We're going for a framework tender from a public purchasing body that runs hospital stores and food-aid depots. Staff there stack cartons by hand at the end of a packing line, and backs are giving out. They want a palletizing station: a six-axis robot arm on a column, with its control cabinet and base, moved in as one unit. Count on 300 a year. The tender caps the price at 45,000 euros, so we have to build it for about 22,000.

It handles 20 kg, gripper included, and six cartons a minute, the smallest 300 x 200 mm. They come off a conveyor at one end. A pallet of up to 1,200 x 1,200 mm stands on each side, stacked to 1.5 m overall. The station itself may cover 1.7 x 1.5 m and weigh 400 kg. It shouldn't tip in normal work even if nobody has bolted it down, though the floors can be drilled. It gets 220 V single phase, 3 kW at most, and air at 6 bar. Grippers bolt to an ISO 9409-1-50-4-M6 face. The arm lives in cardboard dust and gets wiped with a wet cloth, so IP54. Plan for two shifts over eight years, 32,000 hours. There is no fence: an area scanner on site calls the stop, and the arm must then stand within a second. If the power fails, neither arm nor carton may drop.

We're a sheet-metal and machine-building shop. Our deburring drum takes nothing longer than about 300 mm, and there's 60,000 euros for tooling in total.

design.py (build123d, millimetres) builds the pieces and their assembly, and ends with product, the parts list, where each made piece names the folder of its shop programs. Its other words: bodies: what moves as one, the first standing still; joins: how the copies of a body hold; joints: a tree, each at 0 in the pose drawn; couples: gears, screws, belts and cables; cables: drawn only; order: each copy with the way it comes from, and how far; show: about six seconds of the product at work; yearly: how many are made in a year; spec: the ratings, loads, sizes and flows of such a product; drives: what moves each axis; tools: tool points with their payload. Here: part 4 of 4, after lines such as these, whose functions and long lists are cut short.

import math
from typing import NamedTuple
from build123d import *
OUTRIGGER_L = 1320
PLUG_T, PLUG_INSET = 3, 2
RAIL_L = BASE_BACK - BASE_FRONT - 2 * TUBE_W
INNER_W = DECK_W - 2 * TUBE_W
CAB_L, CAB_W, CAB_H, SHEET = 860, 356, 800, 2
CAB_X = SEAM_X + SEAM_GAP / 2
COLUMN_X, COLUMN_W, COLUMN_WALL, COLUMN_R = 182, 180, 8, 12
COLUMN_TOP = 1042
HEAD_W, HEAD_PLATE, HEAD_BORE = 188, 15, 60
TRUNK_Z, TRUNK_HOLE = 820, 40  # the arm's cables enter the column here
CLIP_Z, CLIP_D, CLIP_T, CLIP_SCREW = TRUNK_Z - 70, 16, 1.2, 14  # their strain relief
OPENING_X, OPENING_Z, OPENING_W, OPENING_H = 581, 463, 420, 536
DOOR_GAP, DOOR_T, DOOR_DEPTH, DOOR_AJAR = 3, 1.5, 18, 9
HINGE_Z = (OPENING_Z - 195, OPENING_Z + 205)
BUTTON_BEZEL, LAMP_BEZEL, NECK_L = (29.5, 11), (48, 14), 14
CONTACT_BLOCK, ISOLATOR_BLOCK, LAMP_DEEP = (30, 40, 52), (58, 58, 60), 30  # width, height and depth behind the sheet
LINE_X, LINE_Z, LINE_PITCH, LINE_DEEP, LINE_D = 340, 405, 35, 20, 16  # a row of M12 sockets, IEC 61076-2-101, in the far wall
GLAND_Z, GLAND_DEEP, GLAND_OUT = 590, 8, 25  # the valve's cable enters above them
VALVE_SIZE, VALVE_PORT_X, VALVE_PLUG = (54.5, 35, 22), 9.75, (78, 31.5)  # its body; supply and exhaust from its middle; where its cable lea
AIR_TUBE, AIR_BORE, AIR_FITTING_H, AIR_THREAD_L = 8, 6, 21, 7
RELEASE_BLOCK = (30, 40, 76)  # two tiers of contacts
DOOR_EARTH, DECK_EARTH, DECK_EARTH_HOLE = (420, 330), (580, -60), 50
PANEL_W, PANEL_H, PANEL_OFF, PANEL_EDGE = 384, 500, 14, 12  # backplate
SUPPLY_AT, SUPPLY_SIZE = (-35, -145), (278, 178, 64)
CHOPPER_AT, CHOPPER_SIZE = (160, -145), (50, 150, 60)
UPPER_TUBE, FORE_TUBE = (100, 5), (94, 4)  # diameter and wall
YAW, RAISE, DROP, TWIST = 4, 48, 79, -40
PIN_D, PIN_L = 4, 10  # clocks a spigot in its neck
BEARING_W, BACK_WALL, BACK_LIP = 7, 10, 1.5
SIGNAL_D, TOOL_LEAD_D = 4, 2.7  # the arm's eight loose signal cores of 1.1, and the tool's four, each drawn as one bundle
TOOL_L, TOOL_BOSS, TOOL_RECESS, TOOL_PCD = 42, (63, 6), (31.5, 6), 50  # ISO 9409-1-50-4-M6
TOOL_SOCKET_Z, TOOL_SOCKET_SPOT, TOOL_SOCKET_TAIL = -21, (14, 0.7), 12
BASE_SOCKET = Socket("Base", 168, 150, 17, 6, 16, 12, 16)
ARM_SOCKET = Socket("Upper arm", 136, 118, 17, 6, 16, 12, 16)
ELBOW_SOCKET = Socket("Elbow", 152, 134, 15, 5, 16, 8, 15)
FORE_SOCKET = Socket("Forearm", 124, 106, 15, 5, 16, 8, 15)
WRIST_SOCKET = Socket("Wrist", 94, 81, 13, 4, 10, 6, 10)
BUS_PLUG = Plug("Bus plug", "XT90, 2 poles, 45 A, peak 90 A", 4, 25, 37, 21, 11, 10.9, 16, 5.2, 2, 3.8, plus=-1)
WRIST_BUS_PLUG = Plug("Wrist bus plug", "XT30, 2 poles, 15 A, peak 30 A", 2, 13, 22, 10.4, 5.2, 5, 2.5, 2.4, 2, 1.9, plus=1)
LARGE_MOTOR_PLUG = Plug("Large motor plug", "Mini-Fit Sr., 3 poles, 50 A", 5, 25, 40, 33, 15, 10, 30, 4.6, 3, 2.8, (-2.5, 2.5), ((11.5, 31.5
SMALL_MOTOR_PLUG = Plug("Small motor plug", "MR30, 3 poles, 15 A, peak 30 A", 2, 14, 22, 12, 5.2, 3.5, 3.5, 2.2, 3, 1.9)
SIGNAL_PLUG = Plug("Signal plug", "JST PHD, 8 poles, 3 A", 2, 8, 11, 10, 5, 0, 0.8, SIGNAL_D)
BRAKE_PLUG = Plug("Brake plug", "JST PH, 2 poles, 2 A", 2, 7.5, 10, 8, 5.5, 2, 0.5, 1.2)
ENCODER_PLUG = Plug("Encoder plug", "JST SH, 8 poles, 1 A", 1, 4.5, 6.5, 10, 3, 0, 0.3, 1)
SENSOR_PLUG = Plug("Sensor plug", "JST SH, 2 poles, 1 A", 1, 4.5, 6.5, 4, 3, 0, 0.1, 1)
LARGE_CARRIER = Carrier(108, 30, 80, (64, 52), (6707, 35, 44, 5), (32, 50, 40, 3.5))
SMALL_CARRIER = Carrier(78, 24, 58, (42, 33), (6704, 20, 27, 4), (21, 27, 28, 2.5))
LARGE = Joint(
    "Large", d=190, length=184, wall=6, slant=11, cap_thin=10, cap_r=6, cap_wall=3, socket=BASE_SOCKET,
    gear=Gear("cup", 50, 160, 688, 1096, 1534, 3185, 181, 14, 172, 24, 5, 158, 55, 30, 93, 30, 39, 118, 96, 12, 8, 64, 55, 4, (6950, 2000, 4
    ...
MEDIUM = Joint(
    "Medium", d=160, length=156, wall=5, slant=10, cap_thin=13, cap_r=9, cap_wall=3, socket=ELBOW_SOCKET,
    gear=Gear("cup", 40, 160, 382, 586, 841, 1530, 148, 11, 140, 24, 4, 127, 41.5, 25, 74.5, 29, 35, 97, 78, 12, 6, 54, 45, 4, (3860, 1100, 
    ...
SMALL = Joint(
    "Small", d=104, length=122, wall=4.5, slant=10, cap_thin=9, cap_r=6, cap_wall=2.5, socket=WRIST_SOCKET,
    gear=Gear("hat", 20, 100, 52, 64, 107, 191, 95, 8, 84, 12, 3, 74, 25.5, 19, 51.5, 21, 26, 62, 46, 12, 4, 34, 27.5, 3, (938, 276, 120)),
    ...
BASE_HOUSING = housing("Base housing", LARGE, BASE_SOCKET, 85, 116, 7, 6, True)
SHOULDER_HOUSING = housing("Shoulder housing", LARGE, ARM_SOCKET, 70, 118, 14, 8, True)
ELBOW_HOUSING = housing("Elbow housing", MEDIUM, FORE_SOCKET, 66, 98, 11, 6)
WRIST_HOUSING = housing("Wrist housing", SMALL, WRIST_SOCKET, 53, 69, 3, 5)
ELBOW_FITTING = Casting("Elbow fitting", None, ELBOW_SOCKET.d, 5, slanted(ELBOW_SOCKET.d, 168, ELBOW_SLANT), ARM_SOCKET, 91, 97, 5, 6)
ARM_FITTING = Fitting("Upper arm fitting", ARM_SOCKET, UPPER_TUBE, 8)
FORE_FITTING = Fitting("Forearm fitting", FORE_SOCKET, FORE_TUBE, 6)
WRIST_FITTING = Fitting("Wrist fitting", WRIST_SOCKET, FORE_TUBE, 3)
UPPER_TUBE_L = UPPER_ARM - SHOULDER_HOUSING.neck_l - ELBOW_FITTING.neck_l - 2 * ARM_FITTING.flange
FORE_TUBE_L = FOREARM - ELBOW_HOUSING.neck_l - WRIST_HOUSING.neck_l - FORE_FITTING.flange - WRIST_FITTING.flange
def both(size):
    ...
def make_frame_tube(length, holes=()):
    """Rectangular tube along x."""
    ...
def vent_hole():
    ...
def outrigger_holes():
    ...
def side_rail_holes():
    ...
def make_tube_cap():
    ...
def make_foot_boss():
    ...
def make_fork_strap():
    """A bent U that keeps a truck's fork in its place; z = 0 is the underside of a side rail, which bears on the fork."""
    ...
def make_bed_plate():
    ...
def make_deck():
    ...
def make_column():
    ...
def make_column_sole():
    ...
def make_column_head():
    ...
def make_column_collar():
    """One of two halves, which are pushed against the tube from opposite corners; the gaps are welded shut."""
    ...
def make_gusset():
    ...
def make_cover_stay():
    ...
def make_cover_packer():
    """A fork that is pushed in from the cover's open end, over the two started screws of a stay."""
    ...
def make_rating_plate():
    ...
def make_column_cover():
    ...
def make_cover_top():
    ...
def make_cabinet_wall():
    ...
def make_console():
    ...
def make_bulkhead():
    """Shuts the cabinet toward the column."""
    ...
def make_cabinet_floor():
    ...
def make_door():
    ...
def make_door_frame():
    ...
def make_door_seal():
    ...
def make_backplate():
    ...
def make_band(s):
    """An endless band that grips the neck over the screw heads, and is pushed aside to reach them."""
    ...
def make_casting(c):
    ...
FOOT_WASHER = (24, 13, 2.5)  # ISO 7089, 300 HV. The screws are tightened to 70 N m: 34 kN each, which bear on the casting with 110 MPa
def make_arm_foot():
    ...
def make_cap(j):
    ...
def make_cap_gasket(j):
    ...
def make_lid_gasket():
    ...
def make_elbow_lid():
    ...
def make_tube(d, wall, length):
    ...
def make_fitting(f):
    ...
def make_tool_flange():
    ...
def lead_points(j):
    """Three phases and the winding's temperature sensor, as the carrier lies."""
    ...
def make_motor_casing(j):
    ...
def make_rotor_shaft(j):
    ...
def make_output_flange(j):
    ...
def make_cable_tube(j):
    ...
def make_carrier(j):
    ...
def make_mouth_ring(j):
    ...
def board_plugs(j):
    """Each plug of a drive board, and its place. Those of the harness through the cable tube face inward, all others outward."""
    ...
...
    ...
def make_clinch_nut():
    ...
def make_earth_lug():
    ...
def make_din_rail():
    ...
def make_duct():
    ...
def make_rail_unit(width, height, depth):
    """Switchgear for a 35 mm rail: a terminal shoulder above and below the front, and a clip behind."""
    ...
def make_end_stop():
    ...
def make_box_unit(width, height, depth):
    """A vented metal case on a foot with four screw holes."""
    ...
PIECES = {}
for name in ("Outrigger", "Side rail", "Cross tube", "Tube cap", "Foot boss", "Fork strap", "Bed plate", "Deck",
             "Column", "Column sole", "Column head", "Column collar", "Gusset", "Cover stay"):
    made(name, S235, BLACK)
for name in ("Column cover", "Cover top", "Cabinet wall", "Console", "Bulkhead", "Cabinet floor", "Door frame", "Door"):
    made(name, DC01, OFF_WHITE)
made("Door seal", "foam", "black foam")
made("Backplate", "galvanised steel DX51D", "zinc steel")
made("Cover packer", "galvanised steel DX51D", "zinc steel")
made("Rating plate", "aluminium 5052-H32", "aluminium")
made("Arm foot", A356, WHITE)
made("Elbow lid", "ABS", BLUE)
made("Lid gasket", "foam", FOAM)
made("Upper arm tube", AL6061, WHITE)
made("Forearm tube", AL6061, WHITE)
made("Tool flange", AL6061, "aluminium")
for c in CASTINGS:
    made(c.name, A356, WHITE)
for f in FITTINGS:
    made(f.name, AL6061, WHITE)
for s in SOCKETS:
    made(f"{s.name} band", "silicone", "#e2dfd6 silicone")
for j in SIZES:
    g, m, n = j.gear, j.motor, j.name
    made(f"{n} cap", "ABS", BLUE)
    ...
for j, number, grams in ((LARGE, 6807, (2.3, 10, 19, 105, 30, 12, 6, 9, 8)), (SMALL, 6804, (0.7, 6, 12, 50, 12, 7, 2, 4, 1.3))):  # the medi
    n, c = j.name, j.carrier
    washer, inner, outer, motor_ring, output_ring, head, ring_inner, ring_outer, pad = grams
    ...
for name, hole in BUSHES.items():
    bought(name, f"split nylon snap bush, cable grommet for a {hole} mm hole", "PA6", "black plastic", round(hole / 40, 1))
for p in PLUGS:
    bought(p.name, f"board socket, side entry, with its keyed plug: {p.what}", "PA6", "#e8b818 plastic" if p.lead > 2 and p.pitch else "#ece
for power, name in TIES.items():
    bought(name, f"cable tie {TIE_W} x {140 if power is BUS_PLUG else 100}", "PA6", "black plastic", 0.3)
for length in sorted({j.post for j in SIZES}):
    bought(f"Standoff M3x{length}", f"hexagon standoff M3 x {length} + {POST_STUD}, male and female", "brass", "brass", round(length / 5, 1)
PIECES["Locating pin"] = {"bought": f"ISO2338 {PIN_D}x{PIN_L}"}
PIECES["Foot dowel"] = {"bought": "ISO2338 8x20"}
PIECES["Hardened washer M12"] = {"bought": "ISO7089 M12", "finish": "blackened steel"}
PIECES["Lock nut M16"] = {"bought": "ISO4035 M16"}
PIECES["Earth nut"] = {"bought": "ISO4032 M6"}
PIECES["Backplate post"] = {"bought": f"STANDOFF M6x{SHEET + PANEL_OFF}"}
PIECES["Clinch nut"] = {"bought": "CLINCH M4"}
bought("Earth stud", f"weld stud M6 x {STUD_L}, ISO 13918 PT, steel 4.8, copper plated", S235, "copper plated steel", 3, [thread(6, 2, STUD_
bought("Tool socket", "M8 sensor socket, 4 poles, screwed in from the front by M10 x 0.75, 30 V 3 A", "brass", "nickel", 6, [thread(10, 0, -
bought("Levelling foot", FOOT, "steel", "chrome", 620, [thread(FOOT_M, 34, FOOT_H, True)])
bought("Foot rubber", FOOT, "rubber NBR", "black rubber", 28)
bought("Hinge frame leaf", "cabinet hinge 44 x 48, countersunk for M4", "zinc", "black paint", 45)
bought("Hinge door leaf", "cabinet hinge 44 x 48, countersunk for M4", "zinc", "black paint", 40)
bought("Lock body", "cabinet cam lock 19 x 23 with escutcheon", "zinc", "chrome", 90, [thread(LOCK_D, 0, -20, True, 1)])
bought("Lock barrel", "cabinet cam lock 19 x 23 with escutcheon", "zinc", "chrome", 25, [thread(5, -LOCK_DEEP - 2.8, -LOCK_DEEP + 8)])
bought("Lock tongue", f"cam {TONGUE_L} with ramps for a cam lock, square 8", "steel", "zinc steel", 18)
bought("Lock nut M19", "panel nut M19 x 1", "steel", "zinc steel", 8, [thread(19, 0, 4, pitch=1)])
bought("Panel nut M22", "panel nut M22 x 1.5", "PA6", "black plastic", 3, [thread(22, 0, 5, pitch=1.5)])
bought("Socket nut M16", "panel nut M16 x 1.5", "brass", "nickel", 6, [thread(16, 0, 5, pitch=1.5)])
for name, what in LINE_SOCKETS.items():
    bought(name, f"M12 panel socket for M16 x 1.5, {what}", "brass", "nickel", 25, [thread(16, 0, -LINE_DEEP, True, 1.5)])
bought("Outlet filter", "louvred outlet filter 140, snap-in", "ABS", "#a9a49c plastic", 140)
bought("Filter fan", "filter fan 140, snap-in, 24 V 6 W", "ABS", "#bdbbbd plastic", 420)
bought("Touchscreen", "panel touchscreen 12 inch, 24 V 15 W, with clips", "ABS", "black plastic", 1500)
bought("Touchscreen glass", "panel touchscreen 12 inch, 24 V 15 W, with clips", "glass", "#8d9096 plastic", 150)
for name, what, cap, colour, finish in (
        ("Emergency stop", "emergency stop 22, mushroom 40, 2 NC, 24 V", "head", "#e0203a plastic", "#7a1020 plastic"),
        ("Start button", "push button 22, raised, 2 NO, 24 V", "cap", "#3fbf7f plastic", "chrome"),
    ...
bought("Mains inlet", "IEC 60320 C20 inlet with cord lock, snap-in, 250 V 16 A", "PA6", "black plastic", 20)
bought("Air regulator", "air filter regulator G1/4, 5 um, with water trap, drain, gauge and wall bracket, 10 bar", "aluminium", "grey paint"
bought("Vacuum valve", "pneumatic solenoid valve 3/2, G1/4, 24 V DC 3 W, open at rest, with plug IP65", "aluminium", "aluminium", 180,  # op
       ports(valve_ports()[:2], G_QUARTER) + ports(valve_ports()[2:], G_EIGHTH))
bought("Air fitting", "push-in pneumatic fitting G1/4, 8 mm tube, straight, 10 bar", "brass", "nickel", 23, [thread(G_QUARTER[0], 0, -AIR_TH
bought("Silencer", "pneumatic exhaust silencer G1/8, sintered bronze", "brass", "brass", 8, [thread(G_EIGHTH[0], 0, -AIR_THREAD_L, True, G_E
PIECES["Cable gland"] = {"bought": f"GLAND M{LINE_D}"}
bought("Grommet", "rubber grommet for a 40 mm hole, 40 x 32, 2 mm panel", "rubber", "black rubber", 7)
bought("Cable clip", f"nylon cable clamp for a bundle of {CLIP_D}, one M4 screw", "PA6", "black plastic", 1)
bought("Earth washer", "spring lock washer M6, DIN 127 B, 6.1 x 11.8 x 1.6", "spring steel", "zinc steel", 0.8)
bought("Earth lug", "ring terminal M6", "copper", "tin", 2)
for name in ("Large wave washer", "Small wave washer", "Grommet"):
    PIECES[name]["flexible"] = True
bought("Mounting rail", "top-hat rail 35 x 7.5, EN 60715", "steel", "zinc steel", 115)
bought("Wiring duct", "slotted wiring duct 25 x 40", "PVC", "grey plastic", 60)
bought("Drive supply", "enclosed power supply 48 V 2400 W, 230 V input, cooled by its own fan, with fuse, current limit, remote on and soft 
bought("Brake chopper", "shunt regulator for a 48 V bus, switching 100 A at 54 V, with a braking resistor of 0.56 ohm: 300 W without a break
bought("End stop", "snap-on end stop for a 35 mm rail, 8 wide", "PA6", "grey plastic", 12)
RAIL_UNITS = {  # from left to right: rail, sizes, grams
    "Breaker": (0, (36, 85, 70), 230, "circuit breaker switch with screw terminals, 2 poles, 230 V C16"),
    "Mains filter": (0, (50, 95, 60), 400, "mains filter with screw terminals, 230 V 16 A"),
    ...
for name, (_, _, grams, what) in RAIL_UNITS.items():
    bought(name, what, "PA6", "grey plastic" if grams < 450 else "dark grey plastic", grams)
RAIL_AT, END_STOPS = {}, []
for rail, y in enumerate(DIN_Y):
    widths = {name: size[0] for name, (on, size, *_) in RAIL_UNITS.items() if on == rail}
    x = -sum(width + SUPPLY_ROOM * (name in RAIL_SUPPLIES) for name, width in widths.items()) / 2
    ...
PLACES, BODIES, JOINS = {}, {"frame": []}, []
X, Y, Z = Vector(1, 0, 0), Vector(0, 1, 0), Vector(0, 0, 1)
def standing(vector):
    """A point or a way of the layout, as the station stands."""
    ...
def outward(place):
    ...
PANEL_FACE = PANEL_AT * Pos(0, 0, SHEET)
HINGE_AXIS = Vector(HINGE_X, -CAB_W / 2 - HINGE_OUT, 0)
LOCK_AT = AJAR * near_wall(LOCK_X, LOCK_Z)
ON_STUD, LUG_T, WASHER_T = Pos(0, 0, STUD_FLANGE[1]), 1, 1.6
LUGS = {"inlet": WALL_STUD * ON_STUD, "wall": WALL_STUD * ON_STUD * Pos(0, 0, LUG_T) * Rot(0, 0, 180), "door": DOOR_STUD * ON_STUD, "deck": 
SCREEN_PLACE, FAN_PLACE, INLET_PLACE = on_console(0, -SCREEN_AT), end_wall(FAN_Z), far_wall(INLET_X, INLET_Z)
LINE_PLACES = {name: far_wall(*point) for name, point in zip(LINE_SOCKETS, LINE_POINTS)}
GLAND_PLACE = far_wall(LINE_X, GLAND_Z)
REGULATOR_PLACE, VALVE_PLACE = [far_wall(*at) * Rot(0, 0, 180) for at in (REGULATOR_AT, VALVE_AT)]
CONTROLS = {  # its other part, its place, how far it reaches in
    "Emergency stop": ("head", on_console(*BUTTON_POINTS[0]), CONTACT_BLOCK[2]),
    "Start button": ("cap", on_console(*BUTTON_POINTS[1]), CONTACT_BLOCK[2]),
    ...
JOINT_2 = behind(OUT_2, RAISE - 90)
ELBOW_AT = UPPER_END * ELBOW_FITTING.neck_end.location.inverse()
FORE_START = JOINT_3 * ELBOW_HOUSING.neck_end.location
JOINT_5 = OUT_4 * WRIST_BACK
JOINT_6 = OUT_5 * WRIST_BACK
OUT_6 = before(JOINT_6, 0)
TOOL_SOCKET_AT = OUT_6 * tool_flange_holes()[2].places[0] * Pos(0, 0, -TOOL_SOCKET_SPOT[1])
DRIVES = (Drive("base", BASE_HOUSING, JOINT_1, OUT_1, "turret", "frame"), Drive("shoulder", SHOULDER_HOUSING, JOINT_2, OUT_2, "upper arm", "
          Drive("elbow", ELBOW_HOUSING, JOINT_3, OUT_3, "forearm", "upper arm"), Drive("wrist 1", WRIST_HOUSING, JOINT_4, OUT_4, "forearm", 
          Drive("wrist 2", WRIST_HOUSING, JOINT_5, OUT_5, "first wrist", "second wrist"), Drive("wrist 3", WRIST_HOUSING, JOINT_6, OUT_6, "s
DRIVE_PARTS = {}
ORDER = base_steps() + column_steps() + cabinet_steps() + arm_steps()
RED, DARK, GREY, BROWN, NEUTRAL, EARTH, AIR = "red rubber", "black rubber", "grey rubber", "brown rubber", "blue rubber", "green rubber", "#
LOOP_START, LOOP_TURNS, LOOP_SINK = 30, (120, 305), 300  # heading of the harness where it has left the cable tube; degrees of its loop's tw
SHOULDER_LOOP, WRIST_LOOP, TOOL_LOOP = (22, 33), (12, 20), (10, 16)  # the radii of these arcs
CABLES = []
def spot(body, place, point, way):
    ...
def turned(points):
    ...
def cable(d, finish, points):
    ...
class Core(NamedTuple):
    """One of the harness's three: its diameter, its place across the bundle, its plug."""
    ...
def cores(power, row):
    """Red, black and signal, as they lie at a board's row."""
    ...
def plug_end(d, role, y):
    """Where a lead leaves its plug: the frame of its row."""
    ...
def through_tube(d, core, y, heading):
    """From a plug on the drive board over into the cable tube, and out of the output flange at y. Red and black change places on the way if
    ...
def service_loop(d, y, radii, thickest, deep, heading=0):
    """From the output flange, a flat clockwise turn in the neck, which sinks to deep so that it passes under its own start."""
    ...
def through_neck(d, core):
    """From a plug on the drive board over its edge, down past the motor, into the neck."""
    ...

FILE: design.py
def tube_to_neck(d, host, at_tube, at_neck, radii):
    """From board to board where the output of d sits straight in the neck of host."""
    loop = service_loop(d, at_neck.y, radii, max(SIGNAL_D, d.casting.joint.board.tube[0].lead), host.casting.neck_l - host.casting.joint.lane)
    return through_tube(d, at_tube, at_neck.y, LOOP_START) + loop + turned(through_neck(host, at_neck)[:3])


def wire_joint(d):
    """Motor, thermistor, brake and read head: out of the casing or the carrier's window, up beside the board, and into their plugs."""
    j, b, c = d.casting.joint, d.casting.joint.board, d.casting.joint.carrier

    def run(finish, role, pin, start):
        lead_d, end = board_plugs(j)[role][0].lead, plug_end(d, role, pin)[1]
        lane = j.lane if role == "motor" else max(min(b.flat, chord(b.d, end.Y)) + 5, start[-1][0][0] + 5)
        bend = min(lane - end.X, 4 * lead_d)
        way = [*start, ((lane, end.Y, end.Z - bend), Z), *[((lane - bend, end.Y, end.Z), -X)] * (lane - bend > end.X + 1), (end, -X)]
        cable(lead_d, finish, [spot(d.case_body, d.rear, *p) for p in way])

    def chord(diameter, y):
        return math.sqrt(diameter**2 / 4 - y**2)

    def from_winding(x, y):
        return [((x, y, j.z_coils + j.motor.length), Z), ((x, y, j.z_back), Z)]

    def window(x, y, z):
        return (max(x + 5, chord(c.d, y)), y, z), X

    points = lead_points(j)
    sensor = points.pop(0 if b.sensor[1] < 0 else -1)
    for k, finish, point in zip((-1, 0, 1), (BROWN, DARK, GREY), points):
        run(finish, "motor", k * b.motor[0].pitch, from_winding(*point))
    run(GREY, "sensor", 0, from_winding(*sensor) + [window(*sensor, j.z_back + 6)] * (j.lead_r < c.d / 2))
    for pin, finish in zip(both(BRAKE_PLUG.pitch), (RED, DARK)):
        y, z = 2.5 - c.window / 2 + pin, j.z_back + j.brake[1] - 3
        run(finish, "brake", pin, [((chord(j.brake[0], y), y, z), X), window(chord(j.brake[0], y), y, z)])
    y = c.window / 2 - 3
    run(GREY, "encoder", 0, [((chord(c.head - 6, y), y, j.z_reader), -Z), window(chord(c.head - 6, y), y, j.z_reader - 7)])


def terminal(name, k=0, upper=True):
    """A terminal on the backplate, with the way out of it."""
    if name in RAIL_UNITS:
        (x, y), (_, h, depth) = RAIL_AT[name], RAIL_UNITS[name][1]
        return [spot("frame", PANEL_FACE, (x + 4.5 * k, y + (h / 2 - 6) * (1 if upper else -1), depth - 19), Z)]
    (x, y), (_, h, depth) = (SUPPLY_AT, SUPPLY_SIZE) if name == "Drive supply" else (CHOPPER_AT, CHOPPER_SIZE)
    return [spot("frame", PANEL_FACE, (x + 12 * k, y + h / 2 - 12, depth), Z)]


def rear(place, deep, x=0):
    """The terminal behind a part in the cabinet's skin."""
    return [spot("frame", place, (x, 0, -deep), -Z)]


def lead(d, finish, start, end, beyond=()):
    """Between two terminals, in a bow that clears the switchgear; beyond: its way on, outside the cabinet."""
    lane = CAB_W / 2 - SHEET - PANEL_OFF - 130 - 1.2 * (len(CABLES) % 40)
    bows = []
    for _, at, way in start + end:
        reach = at.Y - lane if abs(way.Y) > 0.9 else 20
        bows.append(["frame", at + way * reach, way])
    cable(d, finish, [*start, *bows[:1], *turned(end + bows[1:]), *beyond])


def wire_cabinet():
    isolator, inlet = CONTROLS["Isolator"][1], INLET_PLACE
    for k, finish in ((-1, BROWN), (1, NEUTRAL)):
        lead(3, finish, rear(inlet, 26, 7 * k), rear(isolator, ISOLATOR_BLOCK[2], 20 * k))
        lead(3, finish, rear(isolator, ISOLATOR_BLOCK[2], 8 * k), terminal("Breaker", 2 * k))
        lead(3, finish, terminal("Breaker", 2 * k, False), terminal("Mains filter", k, False))
        lead(3, finish, terminal("Mains filter", 2 * k), terminal("Drive supply", k - 8))
        lead(2, finish, terminal("Mains filter", 4 * k), terminal("Logic supply", k))
        lead(2, finish, terminal("Mains filter", 3 * k), terminal("Auxiliary supply", k))
    lugs = {name: [spot("door" if name == "door" else "frame", place, (16, 0, 5), Z)] for name, place in LUGS.items()}
    lead(3, EARTH, rear(inlet, 26), lugs["inlet"])
    for k, upper, lower in ((-1.3, lugs["wall"], terminal("Drive supply", -10.5)), (0, terminal("Mains filter"), lugs["deck"]), (1.3, terminal("Logic supply"), None)):
        lead(3, EARTH, terminal("Earth terminals", k), upper)
        if lower:
            lead(3, EARTH, terminal("Earth terminals", k, False), lower)
    lead(2, EARTH, terminal("Earth terminals", 0.65), terminal("Auxiliary supply"))
    loop = [["frame", Vector(OPENING_X, -20, DOOR_EARTH[1]), -Z], ["frame", Vector(OPENING_X - 70, -70, DOOR_EARTH[1] - 70), -X]]  # slack for the door's swing
    cable(3, EARTH, terminal("Earth terminals", 1.3, False) + loop + turned(lugs["door"] + [spot("door", LUGS["door"], (16, 0, 35), Z)]))
    heavy = BUS_PLUG.lead
    lead(heavy, RED, terminal("Drive supply", 2), terminal("First contactor", -1, False))
    lead(heavy, RED, terminal("First contactor", 1), terminal("Second contactor", -1))
    lead(heavy, RED, terminal("Second contactor", 1, False), terminal("Arm breaker", 0, False))
    lead(heavy, RED, terminal("Arm breaker"), terminal("Terminal strip", -3))
    lead(heavy, DARK, terminal("Drive supply", 8), terminal("Terminal strip", -1, False))
    lead(3, RED, terminal("Terminal strip", 2, False), terminal("Brake chopper", -1))
    lead(3, DARK, terminal("Terminal strip", 4, False), terminal("Brake chopper", 1))
    lead(2, DARK, terminal("Auxiliary supply", 3, False), terminal("Terminal strip", 0.5, False))
    lead(2, RED, terminal("Auxiliary supply", -1, False), terminal("Fuse terminals", -3, False))  # the logic line
    lead(2, RED, terminal("Auxiliary supply", -2, False), terminal("Safety relay", 4, False))
    lead(3, GREY, terminal("Safety relay", 4), terminal("Fuse terminals", -3))  # the gate line and the brake line
    lead(1.5, RED, terminal("Auxiliary supply", -3, False), rear(*CONTROLS["Brake release"][1:], -3))
    lead(3, GREY, rear(*CONTROLS["Brake release"][1:], 3), terminal("Fuse terminals", -2))  # the gate line and the brake line
    for k, finish in ((-1, RED), (1, DARK)):
        for n, name in enumerate(("Controller", "Safety relay", "Input output unit")):
            lead(2, finish, terminal("Logic supply", k * (n + 1), False), terminal(name, k, False))
        lead(2, finish, terminal("Logic supply", 4 * k, False), rear(SCREEN_PLACE, 42, 20 + 4 * k))
        lead(2, finish, terminal("Logic supply", 3 * k), terminal("Fuse terminals", k, False))
        lead(1.5, finish, terminal("Fuse terminals", 2.5 + 0.5 * k, False), rear(FAN_PLACE, 48, 4 * k))
        for n, name in enumerate(("First contactor", "Second contactor")):
            lead(1.5, finish, terminal("Safety relay", k * (1.7 + 0.5 * n), False), terminal(name, 3 * k))
        lead(1.5, GREY, terminal("Safety relay", 0.5 * k), rear(*CONTROLS["Emergency stop"][1:], 3 * k))  # each stop channel runs through the emergency stop and the key
        lead(1.5, GREY, rear(*CONTROLS["Emergency stop"][1:], 9 * k), rear(*CONTROLS["Brake release"][1:], 12 * k))
        lead(1.5, GREY, rear(*CONTROLS["Brake release"][1:], 8 * k), terminal("Safety relay", 1.2 * k))
        for n, name in enumerate(("Start button", "Stop button", "Mode selector", "White lamp", "Green lamp")):
            lead(1.5, finish, terminal("Input output unit", k * (n + 1)), rear(*CONTROLS[name][1:], 3 * k))
    lead(3, GREY, terminal("Safety relay", 2), rear(*CONTROLS["Start button"][1:], 10))  # reset
    lead(1.5, GREY, terminal("Safety relay", -3, False), terminal("First contactor", -4, False))  # the loop through both mirror contacts
    lead(1.5, GREY, terminal("First contactor", 4, False), terminal("Second contactor", -4, False))
    lead(1.5, GREY, terminal("Second contactor", 4, False), terminal("Safety relay", 3, False))
    lead(3, GREY, terminal("Safety relay", -4, False), terminal("Drive supply", -3))  # remote on
    lead(3, GREY, terminal("Safety relay", -2), terminal("Controller", 10))  # stop request
    for name, end in (("Conveyor socket", terminal("Input output unit", -7)), ("Sensor socket", terminal("Input output unit", 7)),
                      ("Guard socket", terminal("Safety relay", -4)), ("Network socket", terminal("Controller", -8))):
        lead(4, GREY, rear(LINE_PLACES[name], LINE_DEEP), end)
    lead(4, GREY, terminal("Controller", 3), rear(SCREEN_PLACE, 42, -20))
    lead(4, GREY, terminal("Controller", 7, False), terminal("Input output unit", -7, False))
    lead(4, GREY, terminal("Controller", -3), terminal("Fuse terminals", 3))  # CAN
    to_valve = [spot("frame", GLAND_PLACE, (0, 0, GLAND_OUT), Z), spot("frame", GLAND_PLACE, (25, 0, GLAND_OUT + 25), X), spot("frame", VALVE_PLACE, (*VALVE_PLUG, VALVE_SIZE[2] / 2), -X)]
    lead(6, GREY, terminal("Input output unit", 5, False), rear(GLAND_PLACE, GLAND_DEEP), to_valve)
    outlet, supply = REGULATOR_PLACE * regulator_ports()[1], VALVE_PLACE * valve_ports()[0]
    tube = [[spot("frame", port, (0, 0, z), Z) for z in (AIR_FITTING_H, AIR_FITTING_H + 2 * AIR_TUBE)] for port in (outlet, supply)]
    cable(AIR_TUBE, AIR, tube[0] + turned(tube[1]))


def wire_arm():
    base, shoulder, elbow, wrist_1, wrist_2, wrist_3 = DRIVES
    sources = (terminal("Terminal strip", -1), terminal("Terminal strip", 1), terminal("Fuse terminals"))
    at_rows = [cores(power, row) for power in (BUS_PLUG, WRIST_BUS_PLUG) for row in ("tube", "neck")]
    for finish, source, heavy_tube, heavy_neck, light_tube, light_neck in zip((RED, DARK, GREY), sources, *at_rows):
        at, y, clip, c = source[0][1], heavy_tube.y, CAB_X + SHEET + CLIP_T + CLIP_D / 2, ELBOW_FITTING
        way = [(clip + 90, CLIP_Z - 110, -X), (clip, CLIP_Z - 20, Z), (clip, CLIP_Z + 10, Z), (clip + 22, TRUNK_Z - 22, Z), (clip, TRUNK_Z, -X), (COLUMN_X + 60, TRUNK_Z, -X),
               (COLUMN_X, TRUNK_Z + 60, Z), (COLUMN_X, COLUMN_TOP, Z)]
        trunk = source + [["frame", Vector(at.X - 40, 2 * y, at.Z), -X]] + [["frame", Vector(x, y, z), heading] for x, z, heading in way]
        to_elbow = [spot("upper arm", ELBOW_AT, (x, -heavy_neck.y, z), heading) for x, z, heading in ((c.neck_l, c.neck_z, -X), (40, c.neck_z, -X), (0, c.neck_z - 40, -Z))]
        cable(heavy_tube.d, finish, trunk + turned(through_tube(base, heavy_tube, y, 180)))
        cable(heavy_tube.d, finish, tube_to_neck(shoulder, base, heavy_tube, heavy_neck, SHOULDER_LOOP))
        cable(heavy_tube.d, finish, through_neck(shoulder, heavy_neck) + to_elbow + turned(through_tube(elbow, heavy_tube, heavy_neck.y, 180)))
        cable(light_neck.d, finish, through_neck(elbow, light_neck) + [spot("forearm", FORE_START, (light_neck.y, 0, FORE_TUBE_L / 2), Z)] + turned(through_neck(wrist_1, light_neck)))
        for near, far in ((wrist_1, wrist_2), (wrist_2, wrist_3)):
            cable(light_neck.d, finish, tube_to_neck(near, far, light_tube, light_neck, WRIST_LOOP))
    tool = Core(TOOL_LEAD_D, 0, "signal", 0)
    loop = service_loop(wrist_3, 0, TOOL_LOOP, tool.d, -TOOL_SOCKET_Z, 180)
    cable(tool.d, GREY, through_tube(wrist_3, tool, 0, 0) + loop + [spot("flange", TOOL_SOCKET_AT, (0, 0, -TOOL_SOCKET_TAIL), Z)])
    for d in DRIVES:
        wire_joint(d)


wire_cabinet()
wire_arm()


def copies(name, piece):
    return [place * piece for place in PLACES[name]]


if __name__ == "__main__":
    assembly = Compound(children=[
        *copies("Outrigger", make_frame_tube(OUTRIGGER_L - 2 * PLUG_T, outrigger_holes())),  # Outrigger
        *copies("Side rail", make_frame_tube(RAIL_L, side_rail_holes())),  # Side rail
        *copies("Cross tube", make_frame_tube(INNER_W, [vent_hole()])),  # Cross tube
        *copies("Tube cap", make_tube_cap()),  # Tube cap
        *copies("Foot boss", make_foot_boss()),  # Foot boss
        *copies("Fork strap", make_fork_strap()),  # Fork strap
        *copies("Bed plate", make_bed_plate()),  # Bed plate
        *copies("Deck", make_deck()),  # Deck
        *copies("Levelling foot", make_levelling_foot()),  # Levelling foot
        *copies("Foot rubber", make_foot_rubber()),  # Foot rubber
        *copies("Column", make_column()),  # Column
        *copies("Column sole", make_column_sole()),  # Column sole
        *copies("Column head", make_column_head()),  # Column head

        *copies("Column collar", make_column_collar()),  # Column collar
        *copies("Gusset", make_gusset()),  # Gusset
        *copies("Cover stay", make_cover_stay()),  # Cover stay
        *copies("Cover packer", make_cover_packer()),  # Cover packer
        *copies("Rating plate", make_rating_plate()),  # Rating plate
        *copies("Column cover", make_column_cover()),  # Column cover
        *copies("Cover top", make_cover_top()),  # Cover top
        *copies("Cabinet wall", make_cabinet_wall()),  # Cabinet wall
        *copies("Console", make_console()),  # Console
        *copies("Bulkhead", make_bulkhead()),  # Bulkhead
        *copies("Cabinet floor", make_cabinet_floor()),  # Cabinet floor
        *copies("Door frame", make_door_frame()),  # Door frame
        *copies("Door seal", make_door_seal()),  # Door seal
        *copies("Door", make_door()),  # Door
        *copies("Backplate", make_backplate()),  # Backplate
        *copies("Lock body", make_lock_body()),  # Lock body
        *copies("Lock barrel", make_lock_barrel()),  # Lock barrel
        *copies("Lock tongue", make_lock_tongue()),  # Lock tongue
        *copies("Air regulator", make_air_regulator()),  # Air regulator
        *copies("Vacuum valve", make_vacuum_valve()),  # Vacuum valve
        *copies("Air fitting", make_air_fitting()),  # Air fitting
        *copies("Silencer", make_silencer()),  # Silencer
        *copies("Cable gland", make_cable_gland()),  # Cable gland
        *copies("Conveyor socket", make_line_socket()),  # Conveyor socket
        *copies("Sensor socket", make_line_socket()),  # Sensor socket
        *copies("Guard socket", make_line_socket()),  # Guard socket
        *copies("Network socket", make_line_socket()),  # Network socket
        *copies("Grommet", make_grommet()),  # Grommet
        *copies("Column bush", make_cable_bush(TRUNK_HOLE)),  # Column bush
        *copies("Head bush", make_cable_bush(HEAD_BORE)),  # Head bush
        *copies("Cable clip", make_cable_clip()),  # Cable clip
        *copies("Earth stud", make_earth_stud()),  # Earth stud
        *copies("Earth lug", make_earth_lug()),  # Earth lug
        *copies("Hinge frame leaf", make_hinge_leaf(False)),  # Hinge frame leaf
        *copies("Hinge door leaf", make_hinge_leaf(True)),  # Hinge door leaf
        *copies("Outlet filter", make_grille(False)),  # Outlet filter
        *copies("Filter fan", make_grille(True)),  # Filter fan
        *copies("Touchscreen", make_screen_case()),  # Touchscreen
        *copies("Touchscreen glass", make_screen_glass()),  # Touchscreen glass
        *copies("Emergency stop", make_control_body(*BUTTON_BEZEL)),  # Emergency stop
        *copies("Emergency stop head", make_mushroom()),  # Emergency stop head
        *copies("Start button", make_control_body(*BUTTON_BEZEL)),  # Start button
        *copies("Start button cap", make_button_cap()),  # Start button cap
        *copies("Stop button", make_control_body(*BUTTON_BEZEL)),  # Stop button
        *copies("Stop button cap", make_button_cap()),  # Stop button cap
        *copies("Mode selector", make_control_body(*BUTTON_BEZEL)),  # Mode selector
        *copies("Mode selector knob", make_selector_knob()),  # Mode selector knob
        *copies("Brake release", make_control_body(*BUTTON_BEZEL)),  # Brake release
        *copies("Brake release key", make_selector_knob()),  # Brake release key
        *copies("White lamp", make_control_body(*LAMP_BEZEL, keyed=False)),  # White lamp
        *copies("White lamp dome", make_lamp_dome()),  # White lamp dome
        *copies("Green lamp", make_control_body(*LAMP_BEZEL, keyed=False)),  # Green lamp
        *copies("Green lamp dome", make_lamp_dome()),  # Green lamp dome
        *copies("Isolator", make_isolator_body()),  # Isolator
        *copies("Isolator knob", make_isolator_knob()),  # Isolator knob
        *copies("Mains inlet", make_inlet()),  # Mains inlet
        *copies("Mounting rail", make_din_rail()),  # Mounting rail
        *copies("Wiring duct", make_duct()),  # Wiring duct
        *copies("Drive supply", make_box_unit(*SUPPLY_SIZE)),  # Drive supply
        *copies("Brake chopper", make_box_unit(*CHOPPER_SIZE)),  # Brake chopper
        *copies("Emergency stop contacts", make_contact_block(*CONTACT_BLOCK)),  # Emergency stop contacts
        *copies("Start button contacts", make_contact_block(*CONTACT_BLOCK)),  # Start button contacts
        *copies("Stop button contacts", make_contact_block(*CONTACT_BLOCK)),  # Stop button contacts
        *copies("Mode selector contacts", make_contact_block(*CONTACT_BLOCK)),  # Mode selector contacts
        *copies("Brake release contacts", make_contact_block(*RELEASE_BLOCK)),  # Brake release contacts
        *copies("Isolator contacts", make_contact_block(*ISOLATOR_BLOCK)),  # Isolator contacts
        *copies("Breaker", make_rail_unit(*RAIL_UNITS["Breaker"][1])),  # Breaker
        *copies("Mains filter", make_rail_unit(*RAIL_UNITS["Mains filter"][1])),  # Mains filter
        *copies("Logic supply", make_rail_unit(*RAIL_UNITS["Logic supply"][1])),  # Logic supply
        *copies("Auxiliary supply", make_rail_unit(*RAIL_UNITS["Auxiliary supply"][1])),  # Auxiliary supply
        *copies("First contactor", make_rail_unit(*RAIL_UNITS["First contactor"][1])),  # First contactor
        *copies("Second contactor", make_rail_unit(*RAIL_UNITS["Second contactor"][1])),  # Second contactor
        *copies("Arm breaker", make_rail_unit(*RAIL_UNITS["Arm breaker"][1])),  # Arm breaker
        *copies("Terminal strip", make_rail_unit(*RAIL_UNITS["Terminal strip"][1])),  # Terminal strip
        *copies("Earth terminals", make_rail_unit(*RAIL_UNITS["Earth terminals"][1])),  # Earth terminals
        *copies("Controller", make_rail_unit(*RAIL_UNITS["Controller"][1])),  # Controller
        *copies("Safety relay", make_rail_unit(*RAIL_UNITS["Safety relay"][1])),  # Safety relay
        *copies("Input output unit", make_rail_unit(*RAIL_UNITS["Input output unit"][1])),  # Input output unit
        *copies("Fuse terminals", make_rail_unit(*RAIL_UNITS["Fuse terminals"][1])),  # Fuse terminals
        *copies("Arm foot", make_arm_foot()),  # Arm foot
        *copies("Base housing", make_casting(BASE_HOUSING)),  # Base housing
        *copies("Shoulder housing", make_casting(SHOULDER_HOUSING)),  # Shoulder housing
        *copies("Elbow fitting", make_casting(ELBOW_FITTING)),  # Elbow fitting
        *copies("Elbow housing", make_casting(ELBOW_HOUSING)),  # Elbow housing
        *copies("Wrist housing", make_casting(WRIST_HOUSING)),  # Wrist housing
        *copies("Elbow lid", make_elbow_lid()),  # Elbow lid
        *copies("Lid gasket", make_lid_gasket()),  # Lid gasket
        *copies("Tool flange", make_tool_flange()),  # Tool flange
        *copies("Tool socket", make_tool_socket()),  # Tool socket
        *copies("Upper arm tube", make_tube(*UPPER_TUBE, UPPER_TUBE_L)),  # Upper arm tube
        *copies("Forearm tube", make_tube(*FORE_TUBE, FORE_TUBE_L)),  # Forearm tube
        *copies("Upper arm fitting", make_fitting(ARM_FITTING)),  # Upper arm fitting
        *copies("Forearm fitting", make_fitting(FORE_FITTING)),  # Forearm fitting
        *copies("Wrist fitting", make_fitting(WRIST_FITTING)),  # Wrist fitting
        *copies("Base band", make_band(BASE_SOCKET)),  # Base band
        *copies("Upper arm band", make_band(ARM_SOCKET)),  # Upper arm band
        *copies("Elbow band", make_band(ELBOW_SOCKET)),  # Elbow band
        *copies("Forearm band", make_band(FORE_SOCKET)),  # Forearm band
        *copies("Wrist band", make_band(WRIST_SOCKET)),  # Wrist band
        *copies("Large cap", make_cap(LARGE)),  # Large cap
        *copies("Large cap gasket", make_cap_gasket(LARGE)),  # Large cap gasket
        *copies("Large motor casing", make_motor_casing(LARGE)),  # Large motor casing
        *copies("Large rotor shaft", make_rotor_shaft(LARGE)),  # Large rotor shaft
        *copies("Large output flange", make_output_flange(LARGE)),  # Large output flange
        *copies("Large cable tube", make_cable_tube(LARGE)),  # Large cable tube
        *copies("Large mouth ring", make_mouth_ring(LARGE)),  # Large mouth ring
        *copies("Large gear housing", make_gear_housing(LARGE)),  # Large gear housing
        *copies("Large gear output", make_gear_output(LARGE)),  # Large gear output
        *copies("Large gear input", make_gear_input(LARGE)),  # Large gear input
        *copies("Large stator", make_stator(LARGE)),  # Large stator
        *copies("Large rotor", make_rotor(LARGE)),  # Large rotor
        *copies("Large brake", make_brake(LARGE)),  # Large brake
        *copies("Large brake disc", make_brake_disc(LARGE)),  # Large brake disc
        *copies("Large O-ring", make_o_ring(LARGE)),  # Large O-ring
        *copies("Large wave washer", make_wave_washer(LARGE)),  # Large wave washer
        *copies("Large carrier", make_carrier(LARGE)),  # Large carrier
        *copies("Large bearing inner ring", make_bearing_ring(LARGE.journal, LARGE.bearing_d, BEARING_W, False)),  # Large bearing inner ring
        *copies("Large bearing outer ring", make_bearing_ring(LARGE.journal, LARGE.bearing_d, BEARING_W, True)),  # Large bearing outer ring
        *copies("Large encoder bearing inner ring", make_bearing_ring(*LARGE_CARRIER.bearing[1:], False)),  # Large encoder bearing inner ring
        *copies("Large encoder bearing outer ring", make_bearing_ring(*LARGE_CARRIER.bearing[1:], True)),  # Large encoder bearing outer ring
        *copies("Large cable bush", make_cable_bush(LARGE.tube[1])),  # Large cable bush
        *copies("Large thermal pad", make_heat_pad(LARGE_CARRIER)),  # Large thermal pad
        *copies("Large motor encoder ring", make_motor_ring(LARGE)),  # Large motor encoder ring
        *copies("Large output encoder ring", make_output_ring(LARGE)),  # Large output encoder ring
        *copies("Large read head", make_read_head(LARGE)),  # Large read head
        *copies("Large drive board", make_drive_board(LARGE)),  # Large drive board
        *copies("Medium cap", make_cap(MEDIUM)),  # Medium cap
        *copies("Medium cap gasket", make_cap_gasket(MEDIUM)),  # Medium cap gasket
        *copies("Medium motor casing", make_motor_casing(MEDIUM)),  # Medium motor casing
        *copies("Medium rotor shaft", make_rotor_shaft(MEDIUM)),  # Medium rotor shaft
        *copies("Medium output flange", make_output_flange(MEDIUM)),  # Medium output flange
        *copies("Medium cable tube", make_cable_tube(MEDIUM)),  # Medium cable tube
        *copies("Medium mouth ring", make_mouth_ring(MEDIUM)),  # Medium mouth ring
        *copies("Medium gear housing", make_gear_housing(MEDIUM)),  # Medium gear housing
        *copies("Medium gear output", make_gear_output(MEDIUM)),  # Medium gear output
        *copies("Medium gear input", make_gear_input(MEDIUM)),  # Medium gear input
        *copies("Medium stator", make_stator(MEDIUM)),  # Medium stator
        *copies("Medium rotor", make_rotor(MEDIUM)),  # Medium rotor
        *copies("Medium brake", make_brake(MEDIUM)),  # Medium brake
        *copies("Medium brake disc", make_brake_disc(MEDIUM)),  # Medium brake disc
        *copies("Medium O-ring", make_o_ring(MEDIUM)),  # Medium O-ring
        *copies("Medium drive board", make_drive_board(MEDIUM)),  # Medium drive board
        *copies("Small cap", make_cap(SMALL)),  # Small cap
        *copies("Small cap gasket", make_cap_gasket(SMALL)),  # Small cap gasket
        *copies("Small motor casing", make_motor_casing(SMALL)),  # Small motor casing
        *copies("Small rotor shaft", make_rotor_shaft(SMALL)),  # Small rotor shaft
        *copies("Small output flange", make_output_flange(SMALL)),  # Small output flange
        *copies("Small cable tube", make_cable_tube(SMALL)),  # Small cable tube
        *copies("Small mouth ring", make_mouth_ring(SMALL)),  # Small mouth ring
        *copies("Small gear housing", make_gear_housing(SMALL)),  # Small gear housing
        *copies("Small gear output", make_gear_output(SMALL)),  # Small gear output
        *copies("Small gear input", make_gear_input(SMALL)),  # Small gear input
        *copies("Small stator", make_stator(SMALL)),  # Small stator
        *copies("Small rotor", make_rotor(SMALL)),  # Small rotor
        *copies("Small brake", make_brake(SMALL)),  # Small brake
        *copies("Small brake disc", make_brake_disc(SMALL)),  # Small brake disc
        *copies("Small O-ring", make_o_ring(SMALL)),  # Small O-ring
        *copies("Small wave washer", make_wave_washer(SMALL)),  # Small wave washer
        *copies("Small carrier", make_carrier(SMALL)),  # Small carrier
        *copies("Small bearing inner ring", make_bearing_ring(SMALL.journal, SMALL.bearing_d, BEARING_W, False)),  # Small bearing inner ring
        *copies("Small bearing outer ring", make_bearing_ring(SMALL.journal, SMALL.bearing_d, BEARING_W, True)),  # Small bearing outer ring
        *copies("Small encoder bearing inner ring", make_bearing_ring(*SMALL_CARRIER.bearing[1:], False)),  # Small encoder bearing inner ring
        *copies("Small encoder bearing outer ring", make_bearing_ring(*SMALL_CARRIER.bearing[1:], True)),  # Small encoder bearing outer ring
        *copies("Small cable bush", make_cable_bush(SMALL.tube[1])),  # Small cable bush
        *copies("Small thermal pad", make_heat_pad(SMALL_CARRIER)),  # Small thermal pad
        *copies("Small motor encoder ring", make_motor_ring(SMALL)),  # Small motor encoder ring
        *copies("Small output encoder ring", make_output_ring(SMALL)),  # Small output encoder ring
        *copies("Small read head", make_read_head(SMALL)),  # Small read head
        *copies("Small drive board", make_drive_board(SMALL)),  # Small drive board
        *copies("Bus plug", make_plug(BUS_PLUG)),  # Bus plug
        *copies("Wrist bus plug", make_plug(WRIST_BUS_PLUG)),  # Wrist bus plug
        *copies("Large motor plug", make_plug(LARGE_MOTOR_PLUG)),  # Large motor plug
        *copies("Small motor plug", make_plug(SMALL_MOTOR_PLUG)),  # Small motor plug
        *copies("Signal plug", make_plug(SIGNAL_PLUG)),  # Signal plug
        *copies("Brake plug", make_plug(BRAKE_PLUG)),  # Brake plug
        *copies("Encoder plug", make_plug(ENCODER_PLUG)),  # Encoder plug
        *copies("Sensor plug", make_plug(SENSOR_PLUG)),  # Sensor plug
        *copies("Large cable tie", make_cable_tie(BUS_PLUG)),  # Large cable tie
        *copies("Small cable tie", make_cable_tie(WRIST_BUS_PLUG)),  # Small cable tie
        *copies("End stop", make_end_stop()),  # End stop
        *copies("Earth washer", make_washer(11.8, 6.1, WASHER_T)),  # Earth washer
        *copies("Hardened washer M12", make_washer(*FOOT_WASHER)),  # Hardened washer M12
        *copies("Backplate post", make_clinch_post()),  # Backplate post
        *copies("Clinch nut", make_clinch_nut()),  # Clinch nut
        *copies("Locating pin", make_dowel(PIN_D, PIN_L)),  # Locating pin
        *copies("Foot dowel", make_dowel(8, 20)),  # Foot dowel
        *copies("Lock nut M16", make_nut(16, 24, 8)),  # Lock nut M16
        *copies("Lock nut M19", make_nut(19, 24, 4)),  # Lock nut M19
        *copies("Earth nut", make_nut(6, 10, 5.2)),  # Earth nut
        *copies("Panel nut M22", make_nut(22, 28, 5)),  # Panel nut M22
        *copies("Socket nut M16", make_nut(16, 20, 5)),  # Socket nut M16
        *copies("Button screw M3x6", make_button_screw(3, 6)),  # Button screw M3x6
        *copies("Button screw M5x8", make_button_screw(5, 8)),  # Button screw M5x8
        *copies("Button screw M5x10", make_button_screw(5, 10)),  # Button screw M5x10
        *copies("Cap screw M12x35", make_cap_screw(12, 35)),  # Cap screw M12x35
        *copies("Cap screw M12x50", make_cap_screw(12, 50)),  # Cap screw M12x50
        *copies("Cap screw M3x10", make_cap_screw(3, 10)),  # Cap screw M3x10
        *copies("Cap screw M3x16", make_cap_screw(3, 16)),  # Cap screw M3x16
        *copies("Cap screw M3x25", make_cap_screw(3, 25)),  # Cap screw M3x25
        *copies("Cap screw M4x12", make_cap_screw(4, 12)),  # Cap screw M4x12
        *copies("Cap screw M4x25", make_cap_screw(4, 25)),  # Cap screw M4x25
        *copies("Cap screw M4x30", make_cap_screw(4, 30)),  # Cap screw M4x30
        *copies("Cap screw M4x6", make_cap_screw(4, 6)),  # Cap screw M4x6
        *copies("Cap screw M4x8", make_cap_screw(4, 8)),  # Cap screw M4x8
        *copies("Cap screw M5x30", make_cap_screw(5, 30)),  # Cap screw M5x30
        *copies("Cap screw M6x12", make_cap_screw(6, 12)),  # Cap screw M6x12
        *copies("Cap screw M6x16", make_cap_screw(6, 16)),  # Cap screw M6x16
        *copies("Cap screw M8x12", make_cap_screw(8, 12)),  # Cap screw M8x12
        *copies("Cap screw M8x20", make_cap_screw(8, 20)),  # Cap screw M8x20
        *copies("Sealing screw M3x6", make_button_screw(3, 6)),  # Sealing screw M3x6
        *copies("Sealing screw M3x8", make_button_screw(3, 8)),  # Sealing screw M3x8
        *copies("Set screw M3x3", make_set_screw(3, 3)),  # Set screw M3x3
        *copies("Set screw M3x6", make_set_screw(3, 6)),  # Set screw M3x6
        *copies("Standoff M3x10", make_standoff(10)),  # Standoff M3x10
        *copies("Standoff M3x6", make_standoff(6)),  # Standoff M3x6
        *copies("Sunk screw M3x20", make_sunk_screw(3, 20)),  # Sunk screw M3x20
        *copies("Sunk screw M3x25", make_sunk_screw(3, 25)),  # Sunk screw M3x25
        *copies("Sunk screw M4x10", make_sunk_screw(4, 10)),  # Sunk screw M4x10
        *copies("Sunk screw M4x12", make_sunk_screw(4, 12)),  # Sunk screw M4x12
        *copies("Sunk screw M5x16", make_sunk_screw(5, 16)),  # Sunk screw M5x16
        *copies("Sunk screw M6x16", make_sunk_screw(6, 16)),  # Sunk screw M6x16
    ])

# ---------------------------------------------------------------- motion

PITCH_AXIS = outward(JOINT_2)
# The ranges are those of the joints. The controller cuts them back wherever the arm would meet the cabinet, the floor or itself, or stand over the operator's end.
AXES = {"base": (Z, (-360 - YAW, 360 - YAW)), "shoulder": (PITCH_AXIS, (-85 - RAISE, 265 - RAISE)), "elbow": (PITCH_AXIS, (RAISE + DROP - 160, RAISE + DROP + 160)),
        "wrist 1": (PITCH_AXIS, (-360, 360)), "wrist 2": (outward(JOINT_5), (-360, 360)), "wrist 3": (outward(JOINT_6), (-360, 360))}
JOINTS, COUPLES = [], []


def hinge(name, on, moves, at, axis, **more):
    return {"name": name, "type": "hinge", "on": on, "moves": moves, "at": standing(at), "axis": standing(axis), **more}


for k, d in enumerate(DRIVES):
    (axis, limits), case_moves = AXES[d.name], k < 3
    on, moves = (d.out_body, d.case_body) if case_moves else (d.case_body, d.out_body)
    JOINTS += [hinge(d.name, on, moves, d.at.position, axis, range=limits), hinge(f"{d.name} rotor", d.case_body, f"{d.name} rotor", d.at.position, axis)]
    COUPLES.append({"follows": f"{d.name} rotor", "drive": d.name, "ratio": d.casting.joint.gear.ratio * (1 if case_moves else -1), "between": DRIVE_PARTS[d.name]["gear"], "unit": True})


def tool_down(swing, shoulder, elbow, seconds):
    """A move with the flange level, as a carton is carried."""
    return {"move": {"base": swing, "shoulder": shoulder, "elbow": elbow, "wrist 1": 90 - shoulder - elbow, "wrist 2": YAW - TWIST, "wrist 3": swing}, "seconds": seconds}


def air_mouth(port):
    return standing((port * Pos(0, 0, AIR_FITTING_H - 2)).position)


product = {
    "name": "Collaborative palletizing robot",
    "yearly": 300,
    "pieces": PIECES,
    "bodies": BODIES,
    "joins": JOINS,
    "joints": JOINTS + [
        hinge("door", "frame", "door", HINGE_AXIS + Z * HINGE_Z[0], -Z, range=[-DOOR_AJAR, 180 - DOOR_AJAR], holds_by="hand"),
        hinge("lock", "door", "lock", LOCK_AT.position, outward(LOCK_AT), range=[0, 90], after={"door": -DOOR_AJAR}, holds_by=["Lock body-1", "Lock barrel-1"])],
    "couples": COUPLES,
    "drives": [{"joint": d.name, "by": DRIVE_PARTS[d.name]["motor"], "rated": d.casting.joint.rated, "peak": d.casting.joint.peak, "speed": d.casting.joint.speed, "brake": True} for d in DRIVES],
    "tools": [{"on": "Tool flange-1", "at": standing((OUT_6 * Pos(0, 0, -TOOL_L)).position), "payload_kg": 20}],
    "cables": CABLES,
    "order": ORDER,
    "show": [tool_down(0, 0, 20, 1.2), tool_down(0, -18, 25, 0.7), tool_down(0, 8, 15, 0.7), tool_down(95, 8, 15, 1), tool_down(95, -30, 20, 0.8),
             tool_down(95, 8, 15, 0.7), tool_down(-95, 8, 15, 1.6), tool_down(-95, -12, 45, 0.7),
             {"move": {name: 0 for name in AXES}, "seconds": 1.2}],
    "spec": {"grams": 335000, "volts": 220, "watts": 3000, "mates": [["Tool flange-1", "PCD 50"]],
             "flows": [{"of": "air", "bar": 6, "bore": 4, "in": air_mouth(REGULATOR_PLACE * regulator_ports()[0]), "out": air_mouth(VALVE_PLACE * valve_ports()[1])}]},
}
